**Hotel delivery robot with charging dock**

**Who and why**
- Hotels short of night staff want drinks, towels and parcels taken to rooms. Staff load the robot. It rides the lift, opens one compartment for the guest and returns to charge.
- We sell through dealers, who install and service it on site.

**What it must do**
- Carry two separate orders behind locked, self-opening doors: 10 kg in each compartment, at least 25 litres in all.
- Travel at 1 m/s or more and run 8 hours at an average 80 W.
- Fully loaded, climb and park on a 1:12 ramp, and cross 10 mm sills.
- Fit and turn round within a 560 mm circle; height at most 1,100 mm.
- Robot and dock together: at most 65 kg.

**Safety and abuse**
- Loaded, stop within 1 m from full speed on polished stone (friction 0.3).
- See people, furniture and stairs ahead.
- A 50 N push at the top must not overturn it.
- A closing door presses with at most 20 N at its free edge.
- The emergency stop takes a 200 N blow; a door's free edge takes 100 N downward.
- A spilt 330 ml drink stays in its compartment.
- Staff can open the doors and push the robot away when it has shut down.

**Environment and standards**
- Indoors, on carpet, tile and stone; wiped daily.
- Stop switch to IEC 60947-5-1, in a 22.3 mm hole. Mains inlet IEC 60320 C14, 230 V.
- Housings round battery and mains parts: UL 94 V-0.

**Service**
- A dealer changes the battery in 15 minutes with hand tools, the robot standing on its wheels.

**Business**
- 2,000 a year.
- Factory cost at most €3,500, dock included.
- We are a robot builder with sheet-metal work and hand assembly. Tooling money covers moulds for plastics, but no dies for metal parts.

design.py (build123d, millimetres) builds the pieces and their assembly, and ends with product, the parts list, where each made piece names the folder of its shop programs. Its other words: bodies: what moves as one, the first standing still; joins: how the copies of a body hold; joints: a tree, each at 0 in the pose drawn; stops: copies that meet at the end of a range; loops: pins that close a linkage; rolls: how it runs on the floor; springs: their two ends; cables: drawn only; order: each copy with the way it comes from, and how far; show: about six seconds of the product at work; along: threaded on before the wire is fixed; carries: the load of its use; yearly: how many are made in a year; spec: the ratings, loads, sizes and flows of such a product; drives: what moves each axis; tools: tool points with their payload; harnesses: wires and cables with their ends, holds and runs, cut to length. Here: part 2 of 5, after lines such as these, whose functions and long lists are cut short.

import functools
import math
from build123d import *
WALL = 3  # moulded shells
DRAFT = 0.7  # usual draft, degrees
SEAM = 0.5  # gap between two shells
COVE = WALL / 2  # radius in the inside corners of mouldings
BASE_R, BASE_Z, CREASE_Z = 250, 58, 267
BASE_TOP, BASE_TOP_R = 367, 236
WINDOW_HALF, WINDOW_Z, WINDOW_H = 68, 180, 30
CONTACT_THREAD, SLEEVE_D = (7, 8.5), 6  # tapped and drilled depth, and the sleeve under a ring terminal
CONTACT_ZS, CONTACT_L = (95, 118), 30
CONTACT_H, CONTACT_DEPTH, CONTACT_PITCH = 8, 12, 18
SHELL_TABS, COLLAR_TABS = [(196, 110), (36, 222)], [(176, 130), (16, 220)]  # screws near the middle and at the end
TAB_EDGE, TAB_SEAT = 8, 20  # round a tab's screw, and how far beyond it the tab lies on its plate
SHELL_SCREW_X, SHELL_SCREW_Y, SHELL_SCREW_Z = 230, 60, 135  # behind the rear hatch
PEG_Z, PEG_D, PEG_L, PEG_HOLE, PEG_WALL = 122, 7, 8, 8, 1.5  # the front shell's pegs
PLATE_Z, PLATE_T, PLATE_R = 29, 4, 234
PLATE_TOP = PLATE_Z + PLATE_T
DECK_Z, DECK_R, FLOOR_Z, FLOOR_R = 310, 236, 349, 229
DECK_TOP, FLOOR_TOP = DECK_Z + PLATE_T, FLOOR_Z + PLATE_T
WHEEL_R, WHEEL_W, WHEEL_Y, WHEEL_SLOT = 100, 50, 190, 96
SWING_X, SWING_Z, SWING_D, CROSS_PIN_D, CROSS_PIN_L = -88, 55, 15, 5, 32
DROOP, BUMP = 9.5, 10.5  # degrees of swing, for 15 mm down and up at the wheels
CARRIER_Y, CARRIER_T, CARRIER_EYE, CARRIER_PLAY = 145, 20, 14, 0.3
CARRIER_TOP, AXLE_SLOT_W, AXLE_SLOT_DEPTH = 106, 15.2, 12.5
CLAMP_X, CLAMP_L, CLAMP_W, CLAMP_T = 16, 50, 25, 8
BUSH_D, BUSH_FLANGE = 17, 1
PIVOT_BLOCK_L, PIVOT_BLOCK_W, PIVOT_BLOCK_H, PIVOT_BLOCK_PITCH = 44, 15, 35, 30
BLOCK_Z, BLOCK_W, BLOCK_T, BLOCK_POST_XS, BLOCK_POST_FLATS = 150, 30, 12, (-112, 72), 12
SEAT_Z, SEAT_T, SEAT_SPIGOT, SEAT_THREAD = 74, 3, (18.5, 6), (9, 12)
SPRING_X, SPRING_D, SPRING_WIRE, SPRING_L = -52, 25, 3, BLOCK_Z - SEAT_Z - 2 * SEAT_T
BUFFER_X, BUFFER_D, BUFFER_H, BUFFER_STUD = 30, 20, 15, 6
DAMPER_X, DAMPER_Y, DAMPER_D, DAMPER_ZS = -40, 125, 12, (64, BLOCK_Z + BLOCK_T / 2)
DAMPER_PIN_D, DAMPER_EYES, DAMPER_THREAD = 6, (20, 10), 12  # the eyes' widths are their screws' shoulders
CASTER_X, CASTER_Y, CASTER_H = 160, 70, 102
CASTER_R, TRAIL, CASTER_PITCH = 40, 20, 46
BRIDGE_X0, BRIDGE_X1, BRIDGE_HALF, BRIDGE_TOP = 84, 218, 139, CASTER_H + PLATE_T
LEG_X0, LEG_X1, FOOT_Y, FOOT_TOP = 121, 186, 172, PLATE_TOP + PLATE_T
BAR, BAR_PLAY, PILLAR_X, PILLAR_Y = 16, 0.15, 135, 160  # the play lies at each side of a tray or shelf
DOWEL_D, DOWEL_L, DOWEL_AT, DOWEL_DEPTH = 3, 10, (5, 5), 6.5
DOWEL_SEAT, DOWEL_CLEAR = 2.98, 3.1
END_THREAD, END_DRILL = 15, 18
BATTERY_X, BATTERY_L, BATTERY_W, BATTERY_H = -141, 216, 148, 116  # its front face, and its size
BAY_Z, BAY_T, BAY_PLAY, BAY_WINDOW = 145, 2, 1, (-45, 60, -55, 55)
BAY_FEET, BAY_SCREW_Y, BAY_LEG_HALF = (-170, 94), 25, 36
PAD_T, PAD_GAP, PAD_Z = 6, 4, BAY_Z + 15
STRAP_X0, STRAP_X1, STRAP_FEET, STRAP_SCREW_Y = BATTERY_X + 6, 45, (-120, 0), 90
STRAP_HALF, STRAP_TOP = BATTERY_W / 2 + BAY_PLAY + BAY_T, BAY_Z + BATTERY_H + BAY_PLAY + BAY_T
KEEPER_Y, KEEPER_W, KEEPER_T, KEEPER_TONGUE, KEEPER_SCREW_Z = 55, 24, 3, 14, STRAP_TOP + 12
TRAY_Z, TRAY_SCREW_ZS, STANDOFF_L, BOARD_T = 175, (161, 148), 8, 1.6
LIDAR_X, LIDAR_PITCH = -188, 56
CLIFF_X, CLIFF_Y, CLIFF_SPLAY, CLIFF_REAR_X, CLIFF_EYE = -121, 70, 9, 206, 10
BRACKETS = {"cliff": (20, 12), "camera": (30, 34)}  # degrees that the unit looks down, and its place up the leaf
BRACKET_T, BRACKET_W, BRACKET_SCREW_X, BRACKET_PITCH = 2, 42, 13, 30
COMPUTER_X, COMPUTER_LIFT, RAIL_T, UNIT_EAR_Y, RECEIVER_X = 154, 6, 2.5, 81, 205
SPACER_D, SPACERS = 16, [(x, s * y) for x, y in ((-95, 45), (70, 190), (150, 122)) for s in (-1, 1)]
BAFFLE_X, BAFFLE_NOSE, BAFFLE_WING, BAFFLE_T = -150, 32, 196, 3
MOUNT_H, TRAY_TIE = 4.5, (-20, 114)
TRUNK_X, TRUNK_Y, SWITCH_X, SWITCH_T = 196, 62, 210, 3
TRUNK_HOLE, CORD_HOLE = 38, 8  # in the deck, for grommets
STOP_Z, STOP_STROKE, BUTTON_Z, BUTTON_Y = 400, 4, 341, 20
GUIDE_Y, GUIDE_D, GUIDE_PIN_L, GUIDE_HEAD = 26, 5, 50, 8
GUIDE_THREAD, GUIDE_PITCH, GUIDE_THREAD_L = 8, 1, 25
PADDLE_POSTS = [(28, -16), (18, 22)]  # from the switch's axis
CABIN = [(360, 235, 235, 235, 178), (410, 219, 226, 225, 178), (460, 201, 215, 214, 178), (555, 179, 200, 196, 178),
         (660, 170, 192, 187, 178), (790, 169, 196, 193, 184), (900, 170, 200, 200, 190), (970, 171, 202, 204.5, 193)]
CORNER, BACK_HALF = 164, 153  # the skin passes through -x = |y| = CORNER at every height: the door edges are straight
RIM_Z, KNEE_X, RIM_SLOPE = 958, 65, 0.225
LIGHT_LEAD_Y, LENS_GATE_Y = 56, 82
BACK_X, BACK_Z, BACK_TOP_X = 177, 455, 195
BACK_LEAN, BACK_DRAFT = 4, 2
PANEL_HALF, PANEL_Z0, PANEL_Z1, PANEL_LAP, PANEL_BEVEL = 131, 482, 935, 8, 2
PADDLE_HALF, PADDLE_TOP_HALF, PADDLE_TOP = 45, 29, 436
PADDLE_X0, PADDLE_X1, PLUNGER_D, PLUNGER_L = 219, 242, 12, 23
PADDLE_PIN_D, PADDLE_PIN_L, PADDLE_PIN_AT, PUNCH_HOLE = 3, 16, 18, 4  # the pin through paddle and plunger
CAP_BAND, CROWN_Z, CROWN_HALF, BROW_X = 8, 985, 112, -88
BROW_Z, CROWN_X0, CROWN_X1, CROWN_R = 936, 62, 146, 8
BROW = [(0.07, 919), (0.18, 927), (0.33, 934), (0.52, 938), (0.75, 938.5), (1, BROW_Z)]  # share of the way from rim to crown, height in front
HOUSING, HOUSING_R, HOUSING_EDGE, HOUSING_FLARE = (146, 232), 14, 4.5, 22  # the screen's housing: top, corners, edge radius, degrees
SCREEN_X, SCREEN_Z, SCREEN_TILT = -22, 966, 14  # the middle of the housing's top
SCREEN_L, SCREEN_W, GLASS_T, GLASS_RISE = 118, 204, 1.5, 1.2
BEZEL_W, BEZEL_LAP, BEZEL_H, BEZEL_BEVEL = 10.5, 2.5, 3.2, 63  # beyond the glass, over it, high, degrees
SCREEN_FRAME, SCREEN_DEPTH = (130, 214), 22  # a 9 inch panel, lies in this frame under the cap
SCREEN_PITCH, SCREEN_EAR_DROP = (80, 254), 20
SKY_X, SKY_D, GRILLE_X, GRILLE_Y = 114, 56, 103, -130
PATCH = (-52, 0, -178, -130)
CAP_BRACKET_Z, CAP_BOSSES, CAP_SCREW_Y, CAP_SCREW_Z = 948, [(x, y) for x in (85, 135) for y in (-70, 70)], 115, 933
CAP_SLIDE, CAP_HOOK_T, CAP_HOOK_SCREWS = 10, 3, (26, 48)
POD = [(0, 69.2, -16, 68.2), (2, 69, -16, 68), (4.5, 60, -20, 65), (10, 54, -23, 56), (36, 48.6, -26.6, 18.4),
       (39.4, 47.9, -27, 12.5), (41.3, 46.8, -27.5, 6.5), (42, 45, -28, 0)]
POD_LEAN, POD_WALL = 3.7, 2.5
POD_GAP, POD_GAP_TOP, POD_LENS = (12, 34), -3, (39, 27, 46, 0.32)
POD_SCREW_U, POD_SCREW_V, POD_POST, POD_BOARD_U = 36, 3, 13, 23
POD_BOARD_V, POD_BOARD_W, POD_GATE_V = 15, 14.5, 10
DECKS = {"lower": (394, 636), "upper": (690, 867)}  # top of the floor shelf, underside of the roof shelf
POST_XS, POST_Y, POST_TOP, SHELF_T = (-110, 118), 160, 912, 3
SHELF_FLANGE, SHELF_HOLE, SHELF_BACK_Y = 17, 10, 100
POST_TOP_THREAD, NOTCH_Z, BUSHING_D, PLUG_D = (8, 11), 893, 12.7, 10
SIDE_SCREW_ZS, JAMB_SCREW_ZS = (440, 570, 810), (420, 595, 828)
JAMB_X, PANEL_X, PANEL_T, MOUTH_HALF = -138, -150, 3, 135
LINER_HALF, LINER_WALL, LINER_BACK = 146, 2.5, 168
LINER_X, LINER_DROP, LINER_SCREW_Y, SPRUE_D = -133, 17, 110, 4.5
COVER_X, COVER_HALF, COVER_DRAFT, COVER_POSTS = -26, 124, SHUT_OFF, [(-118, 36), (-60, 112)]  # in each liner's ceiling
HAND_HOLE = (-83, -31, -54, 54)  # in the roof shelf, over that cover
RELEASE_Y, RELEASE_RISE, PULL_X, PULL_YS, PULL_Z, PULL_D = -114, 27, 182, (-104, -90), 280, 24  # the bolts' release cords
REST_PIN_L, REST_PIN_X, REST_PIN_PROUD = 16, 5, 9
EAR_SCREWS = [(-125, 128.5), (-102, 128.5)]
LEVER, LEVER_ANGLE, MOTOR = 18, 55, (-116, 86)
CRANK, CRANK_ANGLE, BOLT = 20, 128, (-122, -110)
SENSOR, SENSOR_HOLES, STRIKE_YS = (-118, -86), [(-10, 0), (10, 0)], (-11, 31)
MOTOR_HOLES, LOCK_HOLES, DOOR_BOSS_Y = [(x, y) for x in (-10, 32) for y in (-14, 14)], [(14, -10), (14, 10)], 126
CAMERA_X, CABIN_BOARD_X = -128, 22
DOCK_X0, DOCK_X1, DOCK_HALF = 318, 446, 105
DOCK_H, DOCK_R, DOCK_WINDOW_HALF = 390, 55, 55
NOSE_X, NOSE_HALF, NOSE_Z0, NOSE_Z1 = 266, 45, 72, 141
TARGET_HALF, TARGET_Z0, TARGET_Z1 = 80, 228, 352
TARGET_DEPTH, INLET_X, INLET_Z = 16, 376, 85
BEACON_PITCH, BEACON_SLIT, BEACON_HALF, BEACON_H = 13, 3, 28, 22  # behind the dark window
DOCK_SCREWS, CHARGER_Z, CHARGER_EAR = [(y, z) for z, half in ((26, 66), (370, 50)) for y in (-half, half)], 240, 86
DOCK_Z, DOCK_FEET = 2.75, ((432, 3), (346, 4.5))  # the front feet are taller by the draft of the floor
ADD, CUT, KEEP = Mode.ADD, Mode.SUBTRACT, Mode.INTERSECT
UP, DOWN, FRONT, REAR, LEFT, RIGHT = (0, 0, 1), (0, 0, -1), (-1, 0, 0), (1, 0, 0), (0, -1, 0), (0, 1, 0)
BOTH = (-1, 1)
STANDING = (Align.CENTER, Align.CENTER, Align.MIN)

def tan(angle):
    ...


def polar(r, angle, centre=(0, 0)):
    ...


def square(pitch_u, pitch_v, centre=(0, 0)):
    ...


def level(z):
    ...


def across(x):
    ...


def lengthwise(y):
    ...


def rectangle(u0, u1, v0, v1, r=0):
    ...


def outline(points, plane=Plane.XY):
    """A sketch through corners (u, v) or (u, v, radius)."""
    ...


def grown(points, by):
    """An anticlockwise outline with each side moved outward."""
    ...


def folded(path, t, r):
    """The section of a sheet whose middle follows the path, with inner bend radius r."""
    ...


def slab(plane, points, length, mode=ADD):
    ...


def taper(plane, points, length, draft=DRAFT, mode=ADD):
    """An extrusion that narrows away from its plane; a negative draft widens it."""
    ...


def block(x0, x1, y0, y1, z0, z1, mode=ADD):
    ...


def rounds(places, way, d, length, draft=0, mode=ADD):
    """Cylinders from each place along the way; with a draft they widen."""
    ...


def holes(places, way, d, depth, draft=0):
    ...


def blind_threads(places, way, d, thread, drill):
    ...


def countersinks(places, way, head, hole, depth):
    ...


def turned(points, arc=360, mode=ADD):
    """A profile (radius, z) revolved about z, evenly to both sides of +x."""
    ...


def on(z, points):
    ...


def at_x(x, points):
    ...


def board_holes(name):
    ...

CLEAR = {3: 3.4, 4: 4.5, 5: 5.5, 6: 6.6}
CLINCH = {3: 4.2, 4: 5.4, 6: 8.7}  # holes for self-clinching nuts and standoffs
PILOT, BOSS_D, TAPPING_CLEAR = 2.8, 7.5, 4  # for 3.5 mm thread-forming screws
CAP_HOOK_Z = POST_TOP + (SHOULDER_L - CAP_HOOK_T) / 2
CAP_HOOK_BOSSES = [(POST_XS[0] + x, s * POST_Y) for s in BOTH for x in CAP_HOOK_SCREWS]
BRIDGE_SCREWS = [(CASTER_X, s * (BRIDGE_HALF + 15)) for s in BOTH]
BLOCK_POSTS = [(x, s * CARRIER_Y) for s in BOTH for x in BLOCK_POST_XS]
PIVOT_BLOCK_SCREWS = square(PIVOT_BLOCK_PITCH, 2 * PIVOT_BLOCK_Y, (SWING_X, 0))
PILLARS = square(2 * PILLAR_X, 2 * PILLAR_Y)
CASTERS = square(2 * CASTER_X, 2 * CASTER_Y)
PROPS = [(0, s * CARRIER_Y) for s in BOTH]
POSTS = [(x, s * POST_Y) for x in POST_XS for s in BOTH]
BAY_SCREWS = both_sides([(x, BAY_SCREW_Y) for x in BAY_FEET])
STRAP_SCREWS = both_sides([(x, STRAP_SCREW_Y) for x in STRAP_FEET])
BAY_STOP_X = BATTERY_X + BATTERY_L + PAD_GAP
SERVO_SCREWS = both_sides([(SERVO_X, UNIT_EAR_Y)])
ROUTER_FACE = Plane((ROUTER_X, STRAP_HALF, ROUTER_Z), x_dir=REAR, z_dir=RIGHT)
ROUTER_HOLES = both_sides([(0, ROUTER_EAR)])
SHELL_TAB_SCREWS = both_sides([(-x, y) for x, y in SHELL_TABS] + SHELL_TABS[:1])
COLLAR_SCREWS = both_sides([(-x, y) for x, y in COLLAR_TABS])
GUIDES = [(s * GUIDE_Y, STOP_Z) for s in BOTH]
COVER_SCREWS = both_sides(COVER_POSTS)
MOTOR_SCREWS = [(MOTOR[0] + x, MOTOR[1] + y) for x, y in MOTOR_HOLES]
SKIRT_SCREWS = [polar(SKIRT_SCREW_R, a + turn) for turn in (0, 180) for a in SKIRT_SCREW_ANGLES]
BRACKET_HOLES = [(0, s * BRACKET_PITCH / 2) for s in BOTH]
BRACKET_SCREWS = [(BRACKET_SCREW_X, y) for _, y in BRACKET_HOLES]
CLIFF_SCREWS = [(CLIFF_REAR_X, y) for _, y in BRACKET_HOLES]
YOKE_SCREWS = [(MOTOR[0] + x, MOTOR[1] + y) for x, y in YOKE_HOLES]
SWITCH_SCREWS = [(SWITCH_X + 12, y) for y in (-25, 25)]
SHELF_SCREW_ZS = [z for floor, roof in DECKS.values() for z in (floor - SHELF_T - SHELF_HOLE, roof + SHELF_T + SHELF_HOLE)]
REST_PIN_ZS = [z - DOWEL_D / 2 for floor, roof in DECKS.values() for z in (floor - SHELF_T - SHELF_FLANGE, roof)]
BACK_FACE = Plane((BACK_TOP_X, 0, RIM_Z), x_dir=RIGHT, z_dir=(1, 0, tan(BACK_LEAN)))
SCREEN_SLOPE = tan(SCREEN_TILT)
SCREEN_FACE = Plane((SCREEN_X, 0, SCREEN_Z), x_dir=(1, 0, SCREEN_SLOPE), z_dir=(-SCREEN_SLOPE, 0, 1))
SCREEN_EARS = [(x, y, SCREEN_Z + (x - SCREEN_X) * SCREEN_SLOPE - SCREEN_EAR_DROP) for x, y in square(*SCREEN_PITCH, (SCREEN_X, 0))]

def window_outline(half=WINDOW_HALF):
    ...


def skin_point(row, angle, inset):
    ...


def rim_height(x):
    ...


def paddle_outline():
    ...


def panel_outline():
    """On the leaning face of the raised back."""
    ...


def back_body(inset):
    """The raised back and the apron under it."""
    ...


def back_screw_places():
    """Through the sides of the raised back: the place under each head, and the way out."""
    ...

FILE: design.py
def make_rear_shell(drilled=True):
    with BuildPart() as shell:
        block(BACK_X, BASE_R, 0.1 - BACK_HALF, BACK_HALF - 0.1, BASE_TOP + SEAM, RIM_Z)
        add(back_body(0), mode=KEEP)
        add(back_body(WALL), mode=CUT)
        slab(across(BACK_X), rectangle(-PANEL_HALF, PANEL_HALF, PANEL_Z0, PANEL_Z1, 3), 80, CUT)
        frame = rectangle(-PANEL_HALF, PANEL_HALF, *[(z - RIM_Z) / math.cos(math.radians(BACK_LEAN)) for z in (PANEL_Z0, PANEL_Z1)], 3)
        taper(BACK_FACE.offset(-PANEL_BEVEL - 0.5), grown(frame, -1), 2 * PANEL_BEVEL, -60, CUT)
        notch = grown(paddle_outline(), 1.5)
        slab(across(BACK_X), [(-PADDLE_HALF - 3, BASE_TOP - 4), (PADDLE_HALF + 3, BASE_TOP - 4), *notch[2:]], 80, CUT)
        slab(across(BACK_X), rectangle(-10, 10, PADDLE_TOP - 10, PADDLE_TOP + 10, 6), 80, CUT)
        if drilled:
            for at, way in back_screw_places():
                holes([Vector(at) + Vector(way)], -Vector(way), CLEAR[3], 6)
    return shell.part


def make_back_panel():
    with BuildPart() as panel:
        slab(Plane.XY, grown(panel_outline(), PANEL_LAP), WALL)
    return panel.part


def paddle_face(inset):
    return Plane((PADDLE_X1 - inset, 0, BASE_TOP), z_dir=(1, 0, tan(7)))


def paddle_body(inset):
    with BuildPart() as body:
        taper(across(PADDLE_X0 - inset), grown(paddle_outline(), -inset), 30, 1.5)
        split(bisect_by=paddle_face(inset), keep=Keep.BOTTOM)
        fillet(body.faces().sort_by(Axis.X)[-1].edges(), 3.8 - inset)
    return body.part


def make_stop_paddle(drilled=True):
    """It slides on two pins in 33 mm bushes. Four posts land on the switch bracket 1 mm before the plunger would bottom, and take the blow.
    A cross pin through its socket and the plunger takes the pull that resets the switch."""
    with BuildPart() as paddle:
        add(paddle_body(0))
        add(paddle_body(2.5), mode=CUT)
        with BuildPart():
            rounds([(SWITCH_X + 14, 0, STOP_Z)], REAR, PLUNGER_D + 4, 20, DRAFT)
            holes([(SWITCH_X + 14, 0, STOP_Z)], REAR, PLUNGER_D + 0.25, PLUNGER_L - 14, -0.55)  # its floor sets the posts' gap
            holes([(SWITCH_X + 14, 0, STOP_Z)], REAR, PLUNGER_D - 2, 20, -0.55)
            pins = at_x(SWITCH_X + GUIDE_HEAD + STOP_STROKE + 1, GUIDES)
            rounds(pins, REAR, GUIDE_D + 4, 20, DRAFT)
            holes(pins, REAR, GUIDE_D + 0.25, 20, -0.55)
            posts = [(SWITCH_X + STOP_STROKE, s * y, STOP_Z + z) for s in BOTH for y, z in PADDLE_POSTS]
            rounds(posts, REAR, BOSS_D, 30, DRAFT)
            holes(posts, REAR, BOSS_D - 3.5, 30, -0.55)
            split(bisect_by=paddle_face(1), keep=Keep.BOTTOM)
        if drilled:
            holes([(SWITCH_X + PADDLE_PIN_AT, 0, PADDLE_TOP)], DOWN, PUNCH_HOLE, 2 * WALL)
            holes([(SWITCH_X + PADDLE_PIN_AT, 0, STOP_Z - PLUNGER_D)], UP, PADDLE_PIN_D + 0.2, 2 * PLUNGER_D)
    return paddle.part


# ---------------------------------------------------------------- pods

def pod_section(half, centre, top, side, w):
    rise = -side * RIM_SLOPE * half
    return outline([(-half, centre - half, half - 1), (half, centre - half, half - 1), (half, top + rise, 3), (-half, top - rise, 3)],
                   level(w))


@functools.cache
def pod_body(side, inset):
    """The ear; with an inset, the room in it, which runs out through its foot."""
    rows = POD
    if inset:
        k = inset / POD_WALL
        shifts = [(-1, 2.4, 2.5), (-1.6 * k, 3.5, 3), (-2.3 * k, 1.3, 2.2), (-1.2 * k, 2.3, 2.6), (-1.2 * k, 2.3, 2.6),
                  (-2 * k, 2, 1.6), (-2.4 * k, 1.6, 0.8), (-2.5 * k, 1, 0.4)]
        rows = [(w + dw, half - k * dh, centre, top - k * dt) for (w, half, centre, top), (dw, dh, dt) in zip(POD, shifts)]
    with BuildPart() as body:
        loft([pod_section(half, centre, top, side, w) for w, half, centre, top in rows], ruled=True)
    return body.part


def pod_lens_outline(side):
    half, low, high, slope = POD_LENS
    return [(u, v - side * slope * u, 2) for u, v, _ in rectangle(-half, half, low, high)]


def pod_gap(mode):
    """The slot that the depth camera looks down through."""
    slab(across(-80), [(-100, POD_GAP[0] - 1.2), (POD_GAP_TOP, POD_GAP[0], 4), (POD_GAP_TOP, POD_GAP[1], 4), (-100, POD_GAP[1] + 1.2)], 160,
         mode)


def pod_shell(side):
    add(pod_body(side, 0))
    add(pod_body(side, POD_WALL), mode=CUT)
    pod_gap(CUT)
    slab(level(POD[3][0] - 3), pod_lens_outline(side), 50, CUT)
    with BuildPart() as bosses:
        for u, v, w, d, pilot in ((POD_SCREW_U, POD_SCREW_V, POD_POST, BOSS_D - 0.5, PILOT),
                                  (POD_BOARD_U, POD_BOARD_V - 10, POD_BOARD_W + BOARD_T, 6, 2.3)):
            rounds([(s * u, v, w) for s in BOTH], UP, d, 45, DRAFT)
            holes([(s * u, v, w) for s in BOTH], UP, pilot + 0.15, POD[-1][0] - POD_WALL - w, -0.55)
        add(pod_body(side, POD_WALL / 2), mode=KEEP)
    add(bosses.part)
    block(POD[0][1] - 1, POD[0][1], POD_GATE_V - 3, POD_GATE_V + 3, 0, 1.6)  # gate land


@functools.cache
def make_left_pod():
    with BuildPart() as pod:
        pod_shell(-1)
    return pod.part


def make_right_pod():
    with BuildPart() as pod:
        mirror(make_left_pod(), Plane.YZ)
    return pod.part


def pod_lens(side):
    slab(Plane.XY, grown(pod_lens_outline(side), -0.15), 50)
    add(pod_body(side, 0), mode=KEEP)
    with BuildPart() as flange:
        slab(Plane.XY, grown(pod_lens_outline(side), 3), 50)
        add(pod_body(side, POD_WALL), mode=KEEP)
    add(flange.part)
    add(pod_body(side, POD_WALL).moved(Location((0, 0, -1.5))), mode=CUT)


def make_left_pod_lens():
    with BuildPart() as lens:
        pod_lens(-1)
    return lens.part


def make_right_pod_lens():
    with BuildPart() as lens:
        pod_lens(1)
    return lens.part


# ---------------------------------------------------------------- cap

def rim_point(angle, inset, lift):
    """On the cabin's top edge."""
    point = skin_point(CABIN[-1], angle, inset)
    share = (rim_height(point.X) - CABIN[-2][0]) / (CABIN[-1][0] - CABIN[-2][0])
    point = skin_point([a + (b - a) * share for a, b in zip(*CABIN[-2:])], angle, inset)
    return Vector(point.X, point.Y, rim_height(point.X) + lift)


def closed_section(runs):
    """A face from the runs of points on its right side, which are mirrored and joined straight across."""
    other = [[Vector(p.X, -p.Y, p.Z) for p in run[::-1]] for run in runs[::-1]]
    runs = [*runs, [runs[-1][-1], other[0][0]], *other, [other[-1][-1], runs[0][0]]]
    return Face(Wire([Edge.make_spline(run) if len(run) > 2 else Edge.make_line(*run) for run in runs]))


def rim_runs(way, inset, lift):
    """The side and the corner of the cap's front (-1) or rear (1) half, on its rim."""
    side, corner = ((85, 100, 112, 122), (122, 127, 132, 137, 142, 148)) if way < 0 else ((66, 61, 56), (56, 51, 46, 41, 37))
    knee = Vector(KNEE_X, rim_point(72, inset, 0).Y, RIM_Z + lift)
    return [[knee, *(rim_point(angle, inset, lift) for angle in side)], [rim_point(angle, inset, lift) for angle in corner]]


def shoulder_section(way, rim, share, top, end_z):
    """A share of the way from those runs to the crown at top: a plane through the cap's knee that ends at the height end_z."""
    centre = ((BROW_X if way < 0 else CROWN_X1) - way * CROWN_R, CROWN_HALF - CROWN_R)
    side, corner = ([k / (len(run) - 1) for k in range(len(run))] for run in rim)
    crown = [[(CROWN_X0 + (centre[0] - CROWN_X0) * k, CROWN_HALF) for k in side], [polar(CROWN_R, 90 - way * 90 * k, centre) for k in corner]]
    runs = [[low + (Vector(*high, top) - low) * share for low, high in zip(*pair)] for pair in zip(rim, crown)]
    knee, end = runs[0][0], runs[1][-1]
    return closed_section([[Vector(p.X, p.Y, knee.Z + (end_z - knee.Z) * (p.X - knee.X) / (end.X - knee.X)) for p in run] for run in runs])


@functools.cache
def cap_body(inset, drop=0):
    """On the rim's band, a rounded brow in front and flat facets behind rise to the crown."""
    with BuildPart() as body:
        top = CROWN_Z - inset - drop
        for way in BOTH:
            foot, rim = rim_runs(way, inset - 1.5, -bool(inset) - drop), rim_runs(way, inset - 1.2, CAP_BAND - inset * 0.7 - drop)
            band = [closed_section(foot), closed_section(rim)]
            if way < 0:
                loft(band, ruled=True)
                loft([band[1], *(shoulder_section(way, rim, share, top, z - inset * (0.7 + 0.3 * share) - drop) for share, z in BROW)])
            else:
                loft([*band, shoulder_section(way, rim, 1, top, top)], ruled=True)
    return body.part


@functools.cache
def screen_housing(inset):
    """It stands on the cap behind the brow; with an inset, the room in it."""
    with BuildPart() as body:
        length, width = HOUSING
        top = grown(rectangle(-length / 2, length / 2, -width / 2, width / 2, HOUSING_R), -inset * tan(45 - HOUSING_FLARE / 2))
        taper(SCREEN_FACE.offset(-inset), top, -SCREEN_DEPTH, -HOUSING_FLARE)
        fillet(body.faces().sort_by(Axis(SCREEN_FACE.origin, SCREEN_FACE.z_dir))[-1].edges(), HOUSING_EDGE - inset)
    return body.part


def glass_outline(grow=0):
    return grown(rectangle(-SCREEN_L / 2, SCREEN_L / 2, -SCREEN_W / 2, SCREEN_W / 2, 3), grow)


def screen_outline(grow):
    half = SCREEN_L / 2 / math.hypot(1, SCREEN_SLOPE)
    return grown(rectangle(SCREEN_X - half, SCREEN_X + half + 0.7, -SCREEN_W / 2, SCREEN_W / 2, 3), grow)


def make_screen_bezel():
    """Its rebate sits on the edge of the glass, and it covers the gap round it against spills."""
    with BuildPart() as bezel:
        taper(Plane.XY, glass_outline(BEZEL_W), GLASS_RISE, 1)
        taper(level(GLASS_RISE), glass_outline(BEZEL_W - GLASS_RISE * tan(1)), BEZEL_H - GLASS_RISE, BEZEL_BEVEL)
        slab(Plane.XY, glass_outline(-BEZEL_LAP), BEZEL_H, CUT)
        taper(level(BEZEL_H - 1), glass_outline(-BEZEL_LAP), 2, -BEZEL_BEVEL, CUT)
        taper(Plane.XY, glass_outline(0.3), GLASS_RISE + 0.1, 2, CUT)
    return bezel.part


def make_cap():
    with BuildPart() as cap:
        add([cap_body(0), screen_housing(0)])
        add(cap_body(WALL), mode=CUT)
        add(screen_housing(WALL), mode=CUT)
        with BuildPart(mode=CUT):
            slab(level(BROW_Z), rectangle(*PATCH, 4), 60)
            add(cap_body(0, GLASS_T), mode=CUT)
        slab(level(BROW_Z), screen_outline(0.3), 80, CUT)
        with BuildPart():
            rounds(SCREEN_EARS, UP, 6.5, SCREEN_EAR_DROP, DRAFT)
            holes(SCREEN_EARS, UP, 2.4, SCREEN_EAR_DROP, -0.55)
            add(cap_body(WALL / 2), mode=KEEP)
        holes([(SKY_X, 0, CROWN_Z)], DOWN, SKY_D + 0.4, 1)
        holes([(SKY_X, 0, CROWN_Z)], DOWN, SKY_D - 12, 5)
        holes([(GRILLE_X + 9 * (i - 2.5), GRILLE_Y + 6 * (j - 2.5), CROWN_Z) for i in range(6) for j in range(6)], DOWN, 3, 20)
        holes([(172, 72, CROWN_Z)], DOWN, 3, 25)  # microphone port
        rounds(on(CAP_BRACKET_Z + 2, CAP_BOSSES), UP, BOSS_D, CROWN_Z - CAP_BRACKET_Z - 4, DRAFT)
        holes(on(CAP_BRACKET_Z + 2, CAP_BOSSES), UP, PILOT, CROWN_Z - CAP_BRACKET_Z - 6)
        with BuildPart():
            rounds(on(CAP_HOOK_Z + CAP_HOOK_T, CAP_HOOK_BOSSES), UP, BOSS_D, 40, DRAFT)
            holes(on(CAP_HOOK_Z + CAP_HOOK_T, CAP_HOOK_BOSSES), UP, PILOT, 40)
            with BuildPart(mode=CUT):
                block(POST_XS[0], 0, -BASE_R, BASE_R, BROW_Z - 5, CROWN_Z)
                add(cap_body(WALL / 2), mode=CUT)
        back = cap.part.bounding_box().max.X
        block(back - 1, back, -5, 5, RIM_Z + 0.3, RIM_Z + 3)  # gate land
    return cap.part


def make_card_pad():
    with BuildPart() as pad:
        slab(level(BROW_Z), grown(rectangle(*PATCH, 4), -0.5), 60)
        add(cap_body(0), mode=KEEP)
        add(cap_body(0, GLASS_T), mode=CUT)
    return pad.part


def make_sky_window():
    with BuildPart() as window:
        Cylinder(SKY_D / 2, 2, align=STANDING)
    return window.part


# ---------------------------------------------------------------- dock

def dock_outline():
    return [(-DOCK_HALF, DOCK_Z, 14), (DOCK_HALF, DOCK_Z, 14), (DOCK_HALF, DOCK_H, DOCK_R), (-DOCK_HALF, DOCK_H, DOCK_R)]


def dock_body(inset):
    """The housing with its contact nose, and the V that the lidar knows it by."""
    with BuildPart() as body:
        taper(across(DOCK_X1 + inset), grown(dock_outline(), -inset), DOCK_X0 - DOCK_X1, 1)
        fillet(body.faces().sort_by(Axis.X)[0].edges(), 9 - inset)
        taper(across(DOCK_X0 + inset), grown(rectangle(-NOSE_HALF, NOSE_HALF, NOSE_Z0, NOSE_Z1, 14), -inset), NOSE_X - DOCK_X0, 5)
        tip, front = body.faces().filter_by(Axis.X).sort_by(Axis.X)[:2]
        fillet(tip.edges(), COVE + WALL - inset)
        fillet(front.inner_wires()[0].edges(), COVE + inset)
        vees = [outline([(DOCK_X0 + inset - 1, -TARGET_HALF), (DOCK_X0 + inset + depth, 0), (DOCK_X0 + inset - 1, TARGET_HALF)], level(z))
                for z, depth in ((TARGET_Z0 - inset * 0.8, 0), (TARGET_Z0 + 4 - inset * 0.8, TARGET_DEPTH),
                                 (TARGET_Z1 - 4 + inset * 0.8, TARGET_DEPTH), (TARGET_Z1 + inset * 0.8, 0))]
        loft(vees, ruled=True, mode=CUT)
    return body.part


def dock_board_places():
    return [(y, WINDOW_Z + 8 + z) for z, y in board_holes("dock")]


INLET_FACE = Plane((INLET_X, (DOCK_X1 - INLET_X) * tan(1) - DOCK_HALF, INLET_Z), x_dir=(1, -tan(1), 0), z_dir=(-tan(1), -1, 0))
DOCK_BOARD_X = DOCK_X0 + 30


def make_dock_housing():
    with BuildPart() as housing:
        add(dock_body(0))
        add(dock_body(WALL), mode=CUT)
        rounds(at_x(DOCK_BOARD_X, DOCK_SCREWS + dock_board_places()), FRONT, BOSS_D, DOCK_BOARD_X - DOCK_X0 - 2, DRAFT)
        holes(at_x(DOCK_BOARD_X, DOCK_SCREWS), FRONT, PILOT, DOCK_BOARD_X - DOCK_X0 - WALL)
        holes(at_x(DOCK_BOARD_X, dock_board_places()), FRONT, 2.3, DOCK_BOARD_X - DOCK_X0 - WALL - 1)
        slab(across(DOCK_X0), window_outline(DOCK_WINDOW_HALF), GLASS_T, CUT)
        # A cell for each beacon: the middle one shines through a slit, the outer ones each to its own side
        low, high = WINDOW_Z - BEACON_H / 2, WINDOW_Z + BEACON_H / 2
        for y0, y1 in ((-BEACON_HALF, -BEACON_PITCH), (-BEACON_SLIT / 2, BEACON_SLIT / 2), (BEACON_PITCH, BEACON_HALF)):
            slab(across(DOCK_X0), rectangle(y0, y1, low, high, 1), WALL, CUT)
        for y in (-BEACON_PITCH / 2, BEACON_PITCH / 2):
            taper(across(DOCK_X0 + 2), rectangle(y - 1.1, y + 1.1, low, high), DOCK_BOARD_X - DOCK_X0 - 3)
        holes([(NOSE_X, 0, z) for z in CONTACT_ZS], REAR, 8.3, WALL)
        slab(INLET_FACE, rectangle(-14, 14, -24, 24, 2), -WALL - 1, CUT)  # IEC 60320 C14 inlet with fuse and switch
        holes([INLET_FACE.from_local_coords((s * 20, 0, 0)) for s in BOTH], -INLET_FACE.z_dir, CLEAR[3], WALL + 1)
    return housing.part


def make_dock_window():
    with BuildPart() as window:
        slab(across(DOCK_X0 + GLASS_T), grown(window_outline(DOCK_WINDOW_HALF), -0.2), -2)
    return window.part


def make_dock_back():
    with BuildPart() as back:
        taper(across(DOCK_X1), dock_outline(), WALL, 3)
        block(DOCK_X1, DOCK_X1 + 2.4, DOCK_HALF - 1, DOCK_HALF, DOCK_H / 2 - 5, DOCK_H / 2 + 5)  # gate land
        reach = DOCK_X1 - DOCK_BOARD_X
        rounds(at_x(DOCK_BOARD_X, DOCK_SCREWS), REAR, 14, reach + 1, 1.1)
        holes(at_x(DOCK_BOARD_X + WALL, DOCK_SCREWS), REAR, 10, reach, 1.1)
        holes(at_x(DOCK_BOARD_X, DOCK_SCREWS), REAR, TAPPING_CLEAR, WALL)
        ears = [(DOCK_X1 - 10, 0, CHARGER_Z + s * CHARGER_EAR) for s in BOTH]
        rounds(ears, REAR, BOSS_D, 11, DRAFT)
        holes(ears, REAR, PILOT, 10)
        for y in range(-56, 57, 8):
            for z in (75, 300):
                if z < CHARGER_Z or abs(y) > 10:
                    slab(across(DOCK_X1), rectangle(y - 1.5, y + 1.5, z - 20, z + 20), WALL, CUT)
    return back.part


# ---------------------------------------------------------------- chassis

def make_bottom_plate():
    with BuildPart() as plate:
        rounds([(0, 0, 0)], UP, 2 * PLATE_R, PLATE_T)
        for s in BOTH:
            slab(Plane.XY, rectangle(-WHEEL_SLOT, WHEEL_SLOT, *sorted((s * (WHEEL_Y - WHEEL_W / 2 - 4), s * BASE_R)), 8), PLATE_T, CUT)
        holes(on(0, CASTERS), UP, 2 * (CASTER_R + TRAIL + 3), PLATE_T)
        holes([Vector(*p).normalized() * PLATE_R for p in CASTERS], UP, 66, PLATE_T)  # the casters' openings run out through the rim
        holes(on(0, BLOCK_POSTS + PIVOT_BLOCK_SCREWS + PILLARS), UP, CLEAR[6], PLATE_T)
        holes([(BUFFER_X, y, 0) for _, y in PROPS], UP, 6, PLATE_T)
        holes([(s * x, y, 0) for s in BOTH for x, y in BRIDGE_SCREWS], UP, CLEAR[4], PLATE_T)
        holes(on(0, SERVO_SCREWS + SKIRT_SCREWS), UP, 4, PLATE_T)
        holes(on(0, CLIFF_SCREWS), UP, 3, PLATE_T)
        holes([(CLIFF_REAR_X, 0, 0)], UP, CLIFF_EYE, PLATE_T)
    return plate.part


def make_caster_bridge():
    """A hat over two casters. The pillars stand on its feet, and two upturned ears take a base shell's screws or pegs."""
    with BuildPart() as bridge:
        leg, low, high, ear = BRIDGE_HALF - PLATE_T / 2, PLATE_TOP + PLATE_T / 2, CASTER_H + PLATE_T / 2, SHELL_SCREW_X - PLATE_T / 2
        half = [(leg, high), (leg, low), (FOOT_Y, low)]
        slab(across(LEG_X0), folded([(-y, z) for y, z in half[::-1]] + half, PLATE_T, PLATE_T), LEG_X1 - LEG_X0)
        side = [(BRIDGE_X1 - 18, 14, 6), (BRIDGE_X1, 14, 4), (BRIDGE_X1, 78, 8), (LEG_X1, 114), (LEG_X0, 114),
                (BRIDGE_X0, BAY_LEG_HALF + 8, 8)]
        slab(level(CASTER_H), side + [(x, -y, *r) for x, y, *r in side[::-1]], PLATE_T)
        for s in BOTH:
            slab(level(PLATE_TOP), [(LEG_X1, s * (BRIDGE_HALF + 7)), (LEG_X1, s * FOOT_Y), (LEG_X1 - 26, s * FOOT_Y)], PLATE_T, CUT)
            slab(lengthwise(s * SHELL_SCREW_Y + 8), folded([(LEG_X1, high), (ear, high), (ear, SHELL_SCREW_Z + 8)], PLATE_T, PLATE_T), 16)
            holes(on(CASTER_H, square(CASTER_PITCH, CASTER_PITCH, (CASTER_X, s * CASTER_Y))), UP, CLINCH[6], PLATE_T)
            holes([(PILLAR_X, s * PILLAR_Y, PLATE_TOP)], UP, CLEAR[6], PLATE_T)
            holes([(PILLAR_X + DOWEL_AT[0], s * PILLAR_Y + DOWEL_AT[1], PLATE_TOP)], UP, DOWEL_CLEAR, PLATE_T)
            holes(on(CASTER_H, [*[(abs(x), s * BAY_SCREW_Y) for x in BAY_FEET], (COMPUTER_X, s * UNIT_EAR_Y)]), UP, 4, PLATE_T)
            holes([(SHELL_SCREW_X, s * SHELL_SCREW_Y, SHELL_SCREW_Z)], FRONT, 4, PLATE_T)
            holes([(SHELL_SCREW_X, s * SHELL_SCREW_Y, PEG_Z)], FRONT, PEG_HOLE, PLATE_T)
        holes(on(PLATE_TOP, BRIDGE_SCREWS), UP, 4, PLATE_T)
    return bridge.part


def square_bar(length):
    Box(BAR, BAR, length, align=STANDING)
    blind_threads([(0, 0, 0)], UP, 6, END_THREAD, END_DRILL)


def dowel_seat():
    """A dowel beside the screw places the bar, and keeps it from turning."""
    holes([(*DOWEL_AT, 0)], UP, DOWEL_SEAT, DOWEL_DEPTH + 1)


def make_pillar():
    with BuildPart() as pillar:
        square_bar(DECK_Z - FOOT_TOP)
        dowel_seat()
        blind_threads([(0, 0, DECK_Z - FOOT_TOP)], DOWN, 6, END_THREAD, END_DRILL)
        holes([(0, -BAR / 2, z - FOOT_TOP) for z in TRAY_SCREW_ZS], RIGHT, CLEAR[4], BAR)
    return pillar.part


def make_strut():
    with BuildPart() as strut:
        square_bar(DECK_Z - BLOCK_Z - BLOCK_T)
        blind_threads([(0, 0, DECK_Z - BLOCK_Z - BLOCK_T)], DOWN, 6, END_THREAD, END_DRILL)
    return strut.part


def make_slot_spacer():
    with BuildPart() as spacer:
        Cylinder(SPACER_D / 2, FLOOR_Z - DECK_TOP, align=STANDING)
        chamfer(spacer.edges().filter_by(GeomType.CIRCLE), 0.5)
        holes([(0, 0, 0)], UP, 6, FLOOR_Z - DECK_TOP)
    return spacer.part


def make_block_post():
    with BuildPart() as post:
        with BuildSketch():
            RegularPolygon(BLOCK_POST_FLATS / 2, 6, major_radius=False)
        extrude(amount=BLOCK_Z - PLATE_TOP)
        blind_threads([(0, 0, 0)], UP, 6, END_THREAD, END_DRILL)
        blind_threads([(0, 0, BLOCK_Z - PLATE_TOP)], DOWN, 6, END_THREAD, END_DRILL)
    return post.part


def make_swing_shaft():
    """Both carriers are pinned to it, so that the wheels rise together and their whole track keeps the body upright. The springs (200 N) and
    the axle's own weight (85 N) load the tyres. With one wheel on a sill the body leans onto two casters, and the other tyre keeps
    about 100 N empty and 65 N with the full load."""
    with BuildPart() as shaft:
        Cylinder(SWING_D / 2, 2 * CARRIER_Y + CARRIER_T, align=STANDING)
        chamfer(shaft.edges().filter_by(GeomType.CIRCLE), 0.5)
        holes([(-SWING_D / 2, 0, CARRIER_T / 2 + z) for z in (0, 2 * CARRIER_Y)], REAR, CROSS_PIN_D, SWING_D)
    return shaft.part


def make_pivot_block():
    with BuildPart() as bearing:
        Box(PIVOT_BLOCK_L, PIVOT_BLOCK_W, PIVOT_BLOCK_H, align=STANDING)
        countersinks([(0, PIVOT_BLOCK_W / 2, SWING_Z - PLATE_TOP)], LEFT, BUSH_D + 1, BUSH_D, PIVOT_BLOCK_W)
        blind_threads([(s * PIVOT_BLOCK_PITCH / 2, 0, 0) for s in BOTH], UP, 6, END_THREAD, END_DRILL)
    return bearing.part


def buffer_pad(z, swing):
    """The ends of the carrier's edge that lies level at this height when it has swung so far."""
    ends = [Vector(BUFFER_X + s * (BUFFER_D / 2 + 2) - SWING_X, z - SWING_Z).rotate(Axis.Z, -swing) for s in BOTH]
    return [(SWING_X + end.X, SWING_Z + end.Y, 2) for end in ends]

def carrier_blank():
    nose, chin, shoulder = SWING_X - CARRIER_EYE, SWING_Z - CARRIER_EYE, CLAMP_L / 2 + 2
    side = [(nose, SEAT_Z, 10), (nose, chin, 10), (SWING_X + 8, chin, 10), *buffer_pad(PLATE_TOP + BUFFER_H, -DROOP),
            *buffer_pad(BLOCK_Z - BUFFER_H, BUMP)[::-1], (shoulder, CARRIER_TOP, 2), (-shoulder, CARRIER_TOP, 3),
            (SPRING_X + SPRING_D / 2 + 8, SEAT_Z, 6)]
    slab(lengthwise(CARRIER_T / 2), side, CARRIER_T)


def make_wheel_carrier():
    """A trailing arm: the wheel's thrust presses it down and braking lifts it, by 0.6 N for each newton."""
    with BuildPart() as carrier:
        carrier_blank()
        block(-AXLE_SLOT_W / 2, AXLE_SLOT_W / 2, -CARRIER_T, CARRIER_T, CARRIER_TOP - AXLE_SLOT_DEPTH, CARRIER_TOP, CUT)
        for s in BOTH:
            countersinks([(SWING_X, s * CARRIER_T / 2, SWING_Z)], (0, -s, 0), SWING_D + 1, SWING_D, CARRIER_T)  # H7 on the shaft's h9
        holes([(SWING_X, 0, SEAT_Z)], DOWN, CROSS_PIN_D, SEAT_Z)
        blind_threads([(s * CLAMP_X, 0, CARRIER_TOP) for s in BOTH], DOWN, 6, END_THREAD, END_DRILL)
        blind_threads([(SPRING_X, 0, SEAT_Z)], DOWN, 4, *SEAT_THREAD)
        holes([(DAMPER_X, CARRIER_T / 2, DAMPER_ZS[0])], LEFT, 5, CARRIER_T)
    return carrier.part


def make_axle_clamp():
    with BuildPart() as clamp:
        Box(CLAMP_L, CLAMP_W, CLAMP_T, align=STANDING)
        holes([(s * CLAMP_X, 0, 0) for s in BOTH], UP, CLEAR[6], CLAMP_T)
    return clamp.part


def make_spring_block():
    """A key reaches the axle clamp's screws through it."""
    with BuildPart() as bar:
        block(BLOCK_POST_XS[0] - 7, BLOCK_POST_XS[1] + 7, -BLOCK_W / 2, BLOCK_W / 2, 0, BLOCK_T)
        holes([(x, 0, 0) for x in (*BLOCK_POST_XS, -CLAMP_X, 0, CLAMP_X)], UP, CLEAR[6], BLOCK_T)
        holes([(SPRING_X, 0, 0)], UP, 4, BLOCK_T)
        holes([(BUFFER_X, 0, 0)], UP, 6, BLOCK_T)
        for s in BOTH:
            blind_threads([(DAMPER_X, s * BLOCK_W / 2, BLOCK_T / 2)], (0, -s, 0), 5, DAMPER_THREAD, BLOCK_W)
    return bar.part


def spigot_on_flange(d, length, flange_d, flange_t):
    turned([(0, -flange_t), (flange_d / 2, -flange_t), (flange_d / 2, 0), (d / 2, 0), (d / 2, length - 0.5),
            (d / 2 - 0.5, length), (0, length)])


def make_spring_seat():
    with BuildPart() as seat:
        spigot_on_flange(*SEAT_SPIGOT, SPRING_D, SEAT_T)
        holes([(0, 0, -SEAT_T)], UP, CLEAR[4], SEAT_T + SEAT_SPIGOT[1])
    return seat.part


def tube(outside, bore, length):
    Cylinder(outside / 2, length, align=STANDING)
    holes([(0, 0, 0)], UP, bore, length)


def make_suspension_spring():
    with BuildPart() as spring:
        tube(SPRING_D, SPRING_D - 2 * SPRING_WIRE, SPRING_L)
    return spring.part


def make_battery_strap():
    """A hood that guides the battery and holds it down. Two lugs take the keepers' screws, and its right wall the router."""
    with BuildPart() as strap:
        wall, top, foot, lug = STRAP_HALF - BAY_T / 2, STRAP_TOP - BAY_T / 2, BAY_Z + BAY_T / 2, BATTERY_X + BAY_T / 2
        slab(across(STRAP_X0), folded([(-wall, BAY_Z + 6), (-wall, top), (wall, top), (wall, BAY_Z + 6)], BAY_T, BAY_T), STRAP_X1 - STRAP_X0)
        for s in BOTH:
            for x in STRAP_FEET:
                slab(across(x - 12), folded([(s * wall, BAY_Z + 12), (s * wall, foot), (s * (STRAP_SCREW_Y + 8), foot)], BAY_T, BAY_T), 24)
            slab(lengthwise(s * KEEPER_Y + KEEPER_W / 2), folded([(STRAP_X0 + 6, top), (lug, top), (lug, KEEPER_SCREW_Z + 8)], BAY_T, BAY_T),
                 KEEPER_W)
            holes([(BATTERY_X, s * KEEPER_Y, KEEPER_SCREW_Z)], REAR, CLINCH[4], BAY_T)
        holes(on(BAY_Z, STRAP_SCREWS), UP, CLEAR[5], BAY_T)
        holes([ROUTER_FACE.from_local_coords(p) for p in ROUTER_HOLES], LEFT, 3, BAY_T)
    return strap.part


def make_battery_pad():
    with BuildPart() as pad:
        slab(Plane.XY, rectangle(-10, 10, -KEEPER_W / 2, KEEPER_W / 2, 3), PAD_T)
    return pad.part


def make_battery_plate():
    """It stands on both caster bridges. The battery slides in on it from the front, against the pads on its two rear stops."""
    with BuildPart() as plate:
        front, rear, top, foot = BATTERY_X - 15, BAY_STOP_X + BAY_T / 2, BAY_Z - BAY_T / 2, BRIDGE_TOP + BAY_T / 2
        hat = [(BAY_FEET[0] - 7, foot), (front, foot), (front, top), (rear, top), (rear, foot), (BAY_FEET[1] + 7, foot)]
        slab(lengthwise(BAY_LEG_HALF), folded(hat, BAY_T, BAY_T), 2 * BAY_LEG_HALF)
        slab(level(BAY_Z), rectangle(front + 5, rear - 5, -STRAP_HALF, STRAP_HALF, 3), -BAY_T)
        for x in STRAP_FEET:
            slab(level(BAY_Z), rectangle(x - 12, x + 12, -STRAP_SCREW_Y - 8, STRAP_SCREW_Y + 8, 3), -BAY_T)
        for y in (-KEEPER_Y, KEEPER_Y):
            slab(lengthwise(y + KEEPER_W / 2 + 2), folded([(rear - 12, top), (rear, top), (rear, PAD_Z + 11)], BAY_T, BAY_T), KEEPER_W + 4)
            tongue = rectangle(BATTERY_X - KEEPER_T, BATTERY_X, y - KEEPER_TONGUE / 2, y + KEEPER_TONGUE / 2)
            slab(level(BAY_Z), grown(tongue, 0.25), -BAY_T, CUT)
        slab(level(BAY_Z), rectangle(*BAY_WINDOW, 12), -BAY_T, CUT)  # for a hand at the servo driver's plugs
        holes(on(BAY_Z, STRAP_SCREWS), DOWN, CLINCH[4], BAY_T)
        holes(on(BRIDGE_TOP, BAY_SCREWS), UP, CLEAR[5], BAY_T)
    return plate.part


def make_battery_keeper():
    """It stands in a slot of the battery plate, in front of the battery, and one screw holds its top."""
    with BuildPart() as keeper:
        slab(Plane.XY, rectangle(-KEEPER_W / 2, KEEPER_W / 2, 0, KEEPER_SCREW_Z - BAY_Z + 8, 2), KEEPER_T)
        slab(Plane.XY, rectangle(-KEEPER_TONGUE / 2, KEEPER_TONGUE / 2, -5, 5, 2), KEEPER_T)
        holes([(0, KEEPER_SCREW_Z - BAY_Z, 0)], UP, CLEAR[5], KEEPER_T)
    return keeper.part


def tie_slots(places, plane, along_u, depth):
    """Pairs of slots, with a bridge between them for a cable tie."""
    for u, v in places:
        for s in BOTH:
            du, dv, a, b = (0, s * 5, 3, 2) if along_u else (s * 5, 0, 2, 3)
            slab(plane, rectangle(u + du - a, u + du + a, v + dv - b, v + dv + b), depth, CUT)


def make_board_tray():
    """It carries the chassis board and the dock receiver."""
    with BuildPart() as tray:
        half = PILLAR_Y - BAR / 2 - BAR_PLAY
        slab(across(-15), folded([(1 - half, -36), (1 - half, -1), (half - 1, -1), (half - 1, -36)], 2, 2), 30)
        side = [(80, 34, 5), (52, 100, 5), (15, half - 12), (-15, half - 12), (-52, 100, 5)]
        slab(level(-2), side + [(x, -y, *r) for x, y, *r in side[::-1]], 2)
        holes([(0, -half, z - TRAY_Z) for z in TRAY_SCREW_ZS], RIGHT, CLINCH[4], 2 * half)
        holes(on(0, board_holes("chassis")), DOWN, CLINCH[3], 2)
        holes([(RECEIVER_X - PILLAR_X, s * 26, 0) for s in BOTH], DOWN, CLINCH[3], 2)
        tie_slots([(TRAY_TIE[0], s * TRAY_TIE[1]) for s in BOTH], level(-2), True, 2)
    return tray.part


def baffle_path():
    wing = [(BAFFLE_X, BAFFLE_NOSE), (BAFFLE_X + BAFFLE_WING + 8, BAFFLE_NOSE + BAFFLE_WING)]
    return [(x, -y) for x, y in wing[::-1]] + wing


def baffle_tongues(grow):
    """The outlines of the two tongues by which the baffle stands in the deck."""
    path, out = [Vector(*p) for p in baffle_path()], []
    for root, tip in ((path[1], path[0]), (path[2], path[3])):
        way = (tip - root).normalized()
        out.append(folded([(p.X, p.Y) for p in (root + way * (150 - grow), root + way * (190 + grow))], BAFFLE_T + 2 * max(grow, 0.3), 0))
    return out


def make_slot_baffle():
    with BuildPart() as baffle:
        block(-BASE_R, BASE_R, -BASE_R, BASE_R, 0, FLOOR_Z - DECK_TOP)
        for tongue in baffle_tongues(0):
            slab(Plane.XY, tongue, -PLATE_T)
        slab(level(-PLATE_T), folded(baffle_path(), BAFFLE_T, BAFFLE_T + 1), 50, KEEP)
    return baffle.part


def web_notches(x, y):
    """A plate's rim is cut back where the web of an end tab thickens with its draft."""
    for s in BOTH:
        slab(Plane.XY, rectangle(-BASE_R, -x - TAB_SEAT, *sorted((s * (y - TAB_EDGE - 1.5), s * BASE_R)), 1), PLATE_T, CUT)


def make_deck():
    with BuildPart() as deck:
        rounds([(0, 0, 0)], UP, 2 * DECK_R, PLATE_T)
        holes(on(0, PILLARS + PROPS + SPACERS), UP, CLEAR[6], PLATE_T)
        holes(on(0, SHELL_TAB_SCREWS + SWITCH_SCREWS), UP, 4, PLATE_T)
        web_notches(*SHELL_TABS[1])
        holes(on(0, COLLAR_SCREWS), UP, PLUG_D, PLATE_T)  # a driver reaches the collar's screws from below
        holes([(PULL_X, y, 0) for y in PULL_YS], UP, CORD_HOLE, PLATE_T)
        holes([(LIDAR_X, 0, 0)], UP, 62, PLATE_T)
        holes(on(0, square(LIDAR_PITCH, LIDAR_PITCH, (LIDAR_X, 0))), UP, CLEAR[4], PLATE_T)
        holes([(TRUNK_X, s * TRUNK_Y, 0) for s in BOTH], UP, TRUNK_HOLE, PLATE_T)
        for tongue in baffle_tongues(0.15):
            slab(Plane.XY, tongue, PLATE_T, CUT)
    return deck.part


def make_switch_bracket():
    """Its top flange bears on the back plate, which shares a blow on the stop paddle."""
    with BuildPart() as bracket:
        web, foot, top = SWITCH_X - SWITCH_T / 2, DECK_TOP + SWITCH_T / 2, STOP_Z + 33
        slab(lengthwise(36), folded([(SWITCH_X + 18, foot), (web, foot), (web, top), (BACK_X + 2, top)], SWITCH_T, SWITCH_T), 72)
        block(BACK_X, BASE_R, -12, 12, DECK_TOP, DECK_TOP + 12, CUT)
        holes(on(DECK_TOP, SWITCH_SCREWS), UP, CLEAR[4], SWITCH_T)
        holes([(SWITCH_X, 0, STOP_Z)], FRONT, 22.3, SWITCH_T)  # IEC 60947-5-1
        holes([(SWITCH_X, s * BUTTON_Y, BUTTON_Z) for s in BOTH], FRONT, 16.2, SWITCH_T)
        holes(at_x(SWITCH_X, GUIDES), FRONT, GUIDE_THREAD, SWITCH_T)
    return bracket.part


def make_charge_contact():
    with BuildPart() as contact:
        block(0, CONTACT_DEPTH, -CONTACT_L / 2, CONTACT_L / 2, -CONTACT_H / 2, CONTACT_H / 2)
        blind_threads([(0, s * CONTACT_PITCH / 2, 0) for s in BOTH], REAR, 3, *CONTACT_THREAD)
    return contact.part


# ---------------------------------------------------------------- cabin frame and door gear

CLIFF_BRACKETS = [Plane(Location((CLIFF_X, s * CLIFF_Y, 0), (0, 0, -s * CLIFF_SPLAY))) for s in BOTH]
CLIFF_BRACKET_SCREWS = [tuple(foot.from_local_coords(p))[:2] for foot in CLIFF_BRACKETS for p in BRACKET_SCREWS]


def make_cabin_floor():
    with BuildPart() as floor:
        rounds([(0, 0, 0)], UP, 2 * FLOOR_R, PLATE_T)
        half = SHELL_TABS[0][1] + 10
        slab(Plane.XY, rectangle(164, BASE_R, -half, half, 10), PLATE_T, CUT)  # for the cables and the rear base shell's screws
        for foot in CLIFF_BRACKETS:
            slab(foot, rectangle(-120, -8, -12, 12, 5), PLATE_T, CUT)  # the cliff sensors look out through the lidar's slot
        holes(on(0, SPACERS + POSTS), UP, CLEAR[6], PLATE_T)
        holes([Vector(*p) + Vector(*DOWEL_AT) for p in POSTS], UP, DOWEL_CLEAR, PLATE_T)
        holes(on(0, COLLAR_SCREWS), UP, 4, PLATE_T)
        web_notches(*COLLAR_TABS[1])
        holes(on(0, CLIFF_BRACKET_SCREWS), UP, 3, PLATE_T)
    return floor.part


def leaf(name, side):
    """The middle of a sloped bracket's leaf, on its front (-1) or rear (1) face; z points to the rear and up."""
    tilt, reach = BRACKETS[name]
    (x, z), (c, s) = polar(reach, 90 + tilt, (0, BRACKET_T / 2)), polar(1, tilt)
    return Plane((x, 0, z), x_dir=(-s, 0, c), z_dir=(c, 0, s)).offset(side * BRACKET_T / 2)


def sloped_bracket(name, foot_hole, leaf_hole):
    tilt, reach = BRACKETS[name]
    knee = (0, BRACKET_T / 2)
    path = [(BRACKET_SCREW_X + 7, knee[1]), knee, polar(reach + 8, 90 + tilt, knee)]
    slab(lengthwise(BRACKET_W / 2), folded(path, BRACKET_T, BRACKET_T), BRACKET_W)
    holes(on(0, BRACKET_SCREWS), UP, foot_hole, BRACKET_T)
    holes([leaf(name, -1).from_local_coords(p) for p in BRACKET_HOLES], leaf(name, -1).z_dir, leaf_hole, BRACKET_T)


def make_cliff_bracket():
    """It aims a cliff sensor through the middle of the lidar slot, at the floor 970 mm ahead of the front casters."""
    with BuildPart() as bracket:
        sloped_bracket("cliff", CLEAR[3], CLINCH[3])
        holes([leaf("cliff", -1).origin], leaf("cliff", -1).z_dir, CLIFF_EYE, BRACKET_T)
    return bracket.part


def make_camera_bracket():
    """It tilts the belt camera, which sees the floor from 300 mm ahead of the base."""
    with BuildPart() as bracket:
        sloped_bracket("camera", CLINCH[3], CLEAR[3])
        slab(leaf("camera", -1), rectangle(-4, 4, -7, 7, 1), BRACKET_T, CUT)
    return bracket.part


def make_post():
    with BuildPart() as post:
        square_bar(POST_TOP - FLOOR_TOP)
        dowel_seat()
        holes([(REST_PIN_X, -BAR / 2, z - FLOOR_TOP) for z in REST_PIN_ZS], RIGHT, DOWEL_SEAT, BAR)  # each shelf lies on four pins
        holes([(0, -BAR / 2, z - FLOOR_TOP) for z in (*SHELF_SCREW_ZS, *SIDE_SCREW_ZS)], RIGHT, CLEAR[4], BAR)
        blind_threads([(0, 0, POST_TOP - FLOOR_TOP)], DOWN, 4, *POST_TOP_THREAD)
        holes([(-BAR / 2, 0, z - FLOOR_TOP) for z in JAMB_SCREW_ZS], REAR, 4, BAR)
    return post.part


def shelf(way):
    """A plate on z = 0 with three flanges to that side; a hinge ear lies on the same side."""
    half, mid, tip, hole = POST_Y - BAR / 2 - BAR_PLAY, way * SHELF_T / 2, way * (SHELF_T + SHELF_FLANGE), way * (SHELF_T + SHELF_HOLE)
    front, flat, web = JAMB_X + WALL + 1, half - 11, half - SHELF_T / 2
    slab(across(POST_XS[0] - 12), folded([(-web, tip), (-web, mid), (web, mid), (web, tip)], SHELF_T, 4), POST_XS[1] - POST_XS[0] + 24)
    slab(lengthwise(120), folded([(0, mid), (BACK_X - SHELF_T / 2, mid), (BACK_X - SHELF_T / 2, tip)], SHELF_T, 4), 240)
    slab(Plane.XY, rectangle(front, BACK_X - 11, -flat, flat, 3), way * SHELF_T)
    countersinks(on(0, EAR_SCREWS), (0, 0, way), 9, CLEAR[4], SHELF_T)
    holes([(x, -half, hole) for x in POST_XS], RIGHT, CLINCH[4], 2 * half)
    holes([(BACK_X, s * SHELF_BACK_Y, hole) for s in BOTH], FRONT, CLINCH[4], SHELF_T)


def make_floor_shelf():
    with BuildPart() as plate:
        shelf(-1)
    return plate.part


def roof_screws():
    units = (BOLT, LOCK_HOLES), (SENSOR, SENSOR_HOLES)
    return [(at[0] + x, at[1] + y) for at, pattern in units for x, y in pattern]


CAMERA_SCREWS = [(CAMERA_X + x, y) for x, y in BRACKET_SCREWS]
SHELF_TIES = [(0, -100), (0, 100), (-90, -LIGHT_LEAD_Y), (-90, LIGHT_LEAD_Y), (125, -46), (0, -24)]


def make_roof_shelf():
    """Motor, lock and sensor are unscrewed from the compartment, lifted off, and brought down through the hand hole."""
    with BuildPart() as plate:
        shelf(1)
        holes(on(0, [MOTOR, BOLT, SENSOR]), UP, 9, SHELF_T)
        slab(Plane.XY, rectangle(*HAND_HOLE, 6), SHELF_T, CUT)
        holes(on(0, COVER_SCREWS), UP, CLINCH[3], SHELF_T)
        countersinks(on(0, MOTOR_SCREWS), UP, 9, CLEAR[4], SHELF_T)
        holes(on(0, YOKE_SCREWS), UP, CLINCH[4], SHELF_T)
        countersinks(on(0, roof_screws() + CAMERA_SCREWS), UP, 6.72, CLEAR[3], SHELF_T)
        holes([(CABIN_BOARD_X + x, y, 0) for x, y in board_holes("cabin")], UP, CLINCH[3], SHELF_T)
        tie_slots(SHELF_TIES, Plane.XY, True, SHELF_T)
    return plate.part


def liner_outline(name):
    floor, roof = DECKS[name]
    return rectangle(-LINER_HALF - LINER_WALL, LINER_HALF + LINER_WALL, floor, roof - LINER_DROP, 24)


def liner_screws(name):
    floor, roof = DECKS[name]
    return [(s * LINER_SCREW_Y, z) for s in BOTH for z in (floor + 28, roof - 40)]


def liner_body(name, inset):
    with BuildPart() as body:
        taper(across(LINER_X - inset), grown(liner_outline(name), -inset), LINER_BACK - LINER_X)
        fillet(body.faces().sort_by(Axis.X)[-1].edges(), 12 - inset)
    return body.part


def liner_plugs(name):
    """The holes through which a driver reaches the side shells' screws: the place on the inner wall, and the way it faces."""
    floor, roof = DECKS[name]
    return [((x, s * (LINER_HALF - (x - LINER_X + LINER_WALL) * tan(DRAFT)), z), (-tan(DRAFT), -s, 0)) for s in BOTH for x in POST_XS
            for z in SIDE_SCREW_ZS if floor < z < roof]


def liner_notch(name, mode):
    """The opening under the door's gear."""
    top = DECKS[name][1] - LINER_DROP
    side = [(x, COVER_HALF - (x - LINER_X) * tan(COVER_DRAFT)) for x in (LINER_X - 1, COVER_X)]
    loft([outline(rectangle(-y, y, top - 8, top + (COVER_X - x) * tan(COVER_DRAFT)), across(x)) for x, y in side], ruled=True, mode=mode)


def make_gear_cover():
    """It closes the liner's ceiling, and hangs under the roof shelf on four standoffs."""
    with BuildPart() as cover:
        side = [(x, COVER_HALF - SEAM - (x - LINER_X) * tan(COVER_DRAFT), 1) for x in (LINER_X, COVER_X - SEAM)]
        slab(Plane.XY, [(x, -y, r) for x, y, r in side] + side[::-1], WALL)
        holes(on(0, COVER_SCREWS), UP, CLEAR[3], WALL)
    return cover.part


def liner(name, drilled):
    add(liner_body(name, 0))
    add(liner_body(name, LINER_WALL), mode=CUT)
    liner_notch(name, CUT)
    rounds(at_x(BACK_X, liner_screws(name)), FRONT, BOSS_D, BACK_X - LINER_BACK + 1, DRAFT)
    holes(at_x(BACK_X, liner_screws(name)), FRONT, PILOT, BACK_X - LINER_BACK)
    rounds([(LINER_BACK - 1, 0, sum(DECKS[name]) / 2)], REAR, SPRUE_D, BACK_X - LINER_BACK + 1, 1)  # the stub of the sprue
    if drilled:
        for at, way in liner_plugs(name):
            holes([Vector(at) + Vector(way)], -Vector(way), PLUG_D, 5)


def make_lower_liner(drilled=True):
    with BuildPart() as tub:
        liner("lower", drilled)
    return tub.part


def make_upper_liner(drilled=True):
    with BuildPart() as tub:
        liner("upper", drilled)
    return tub.part
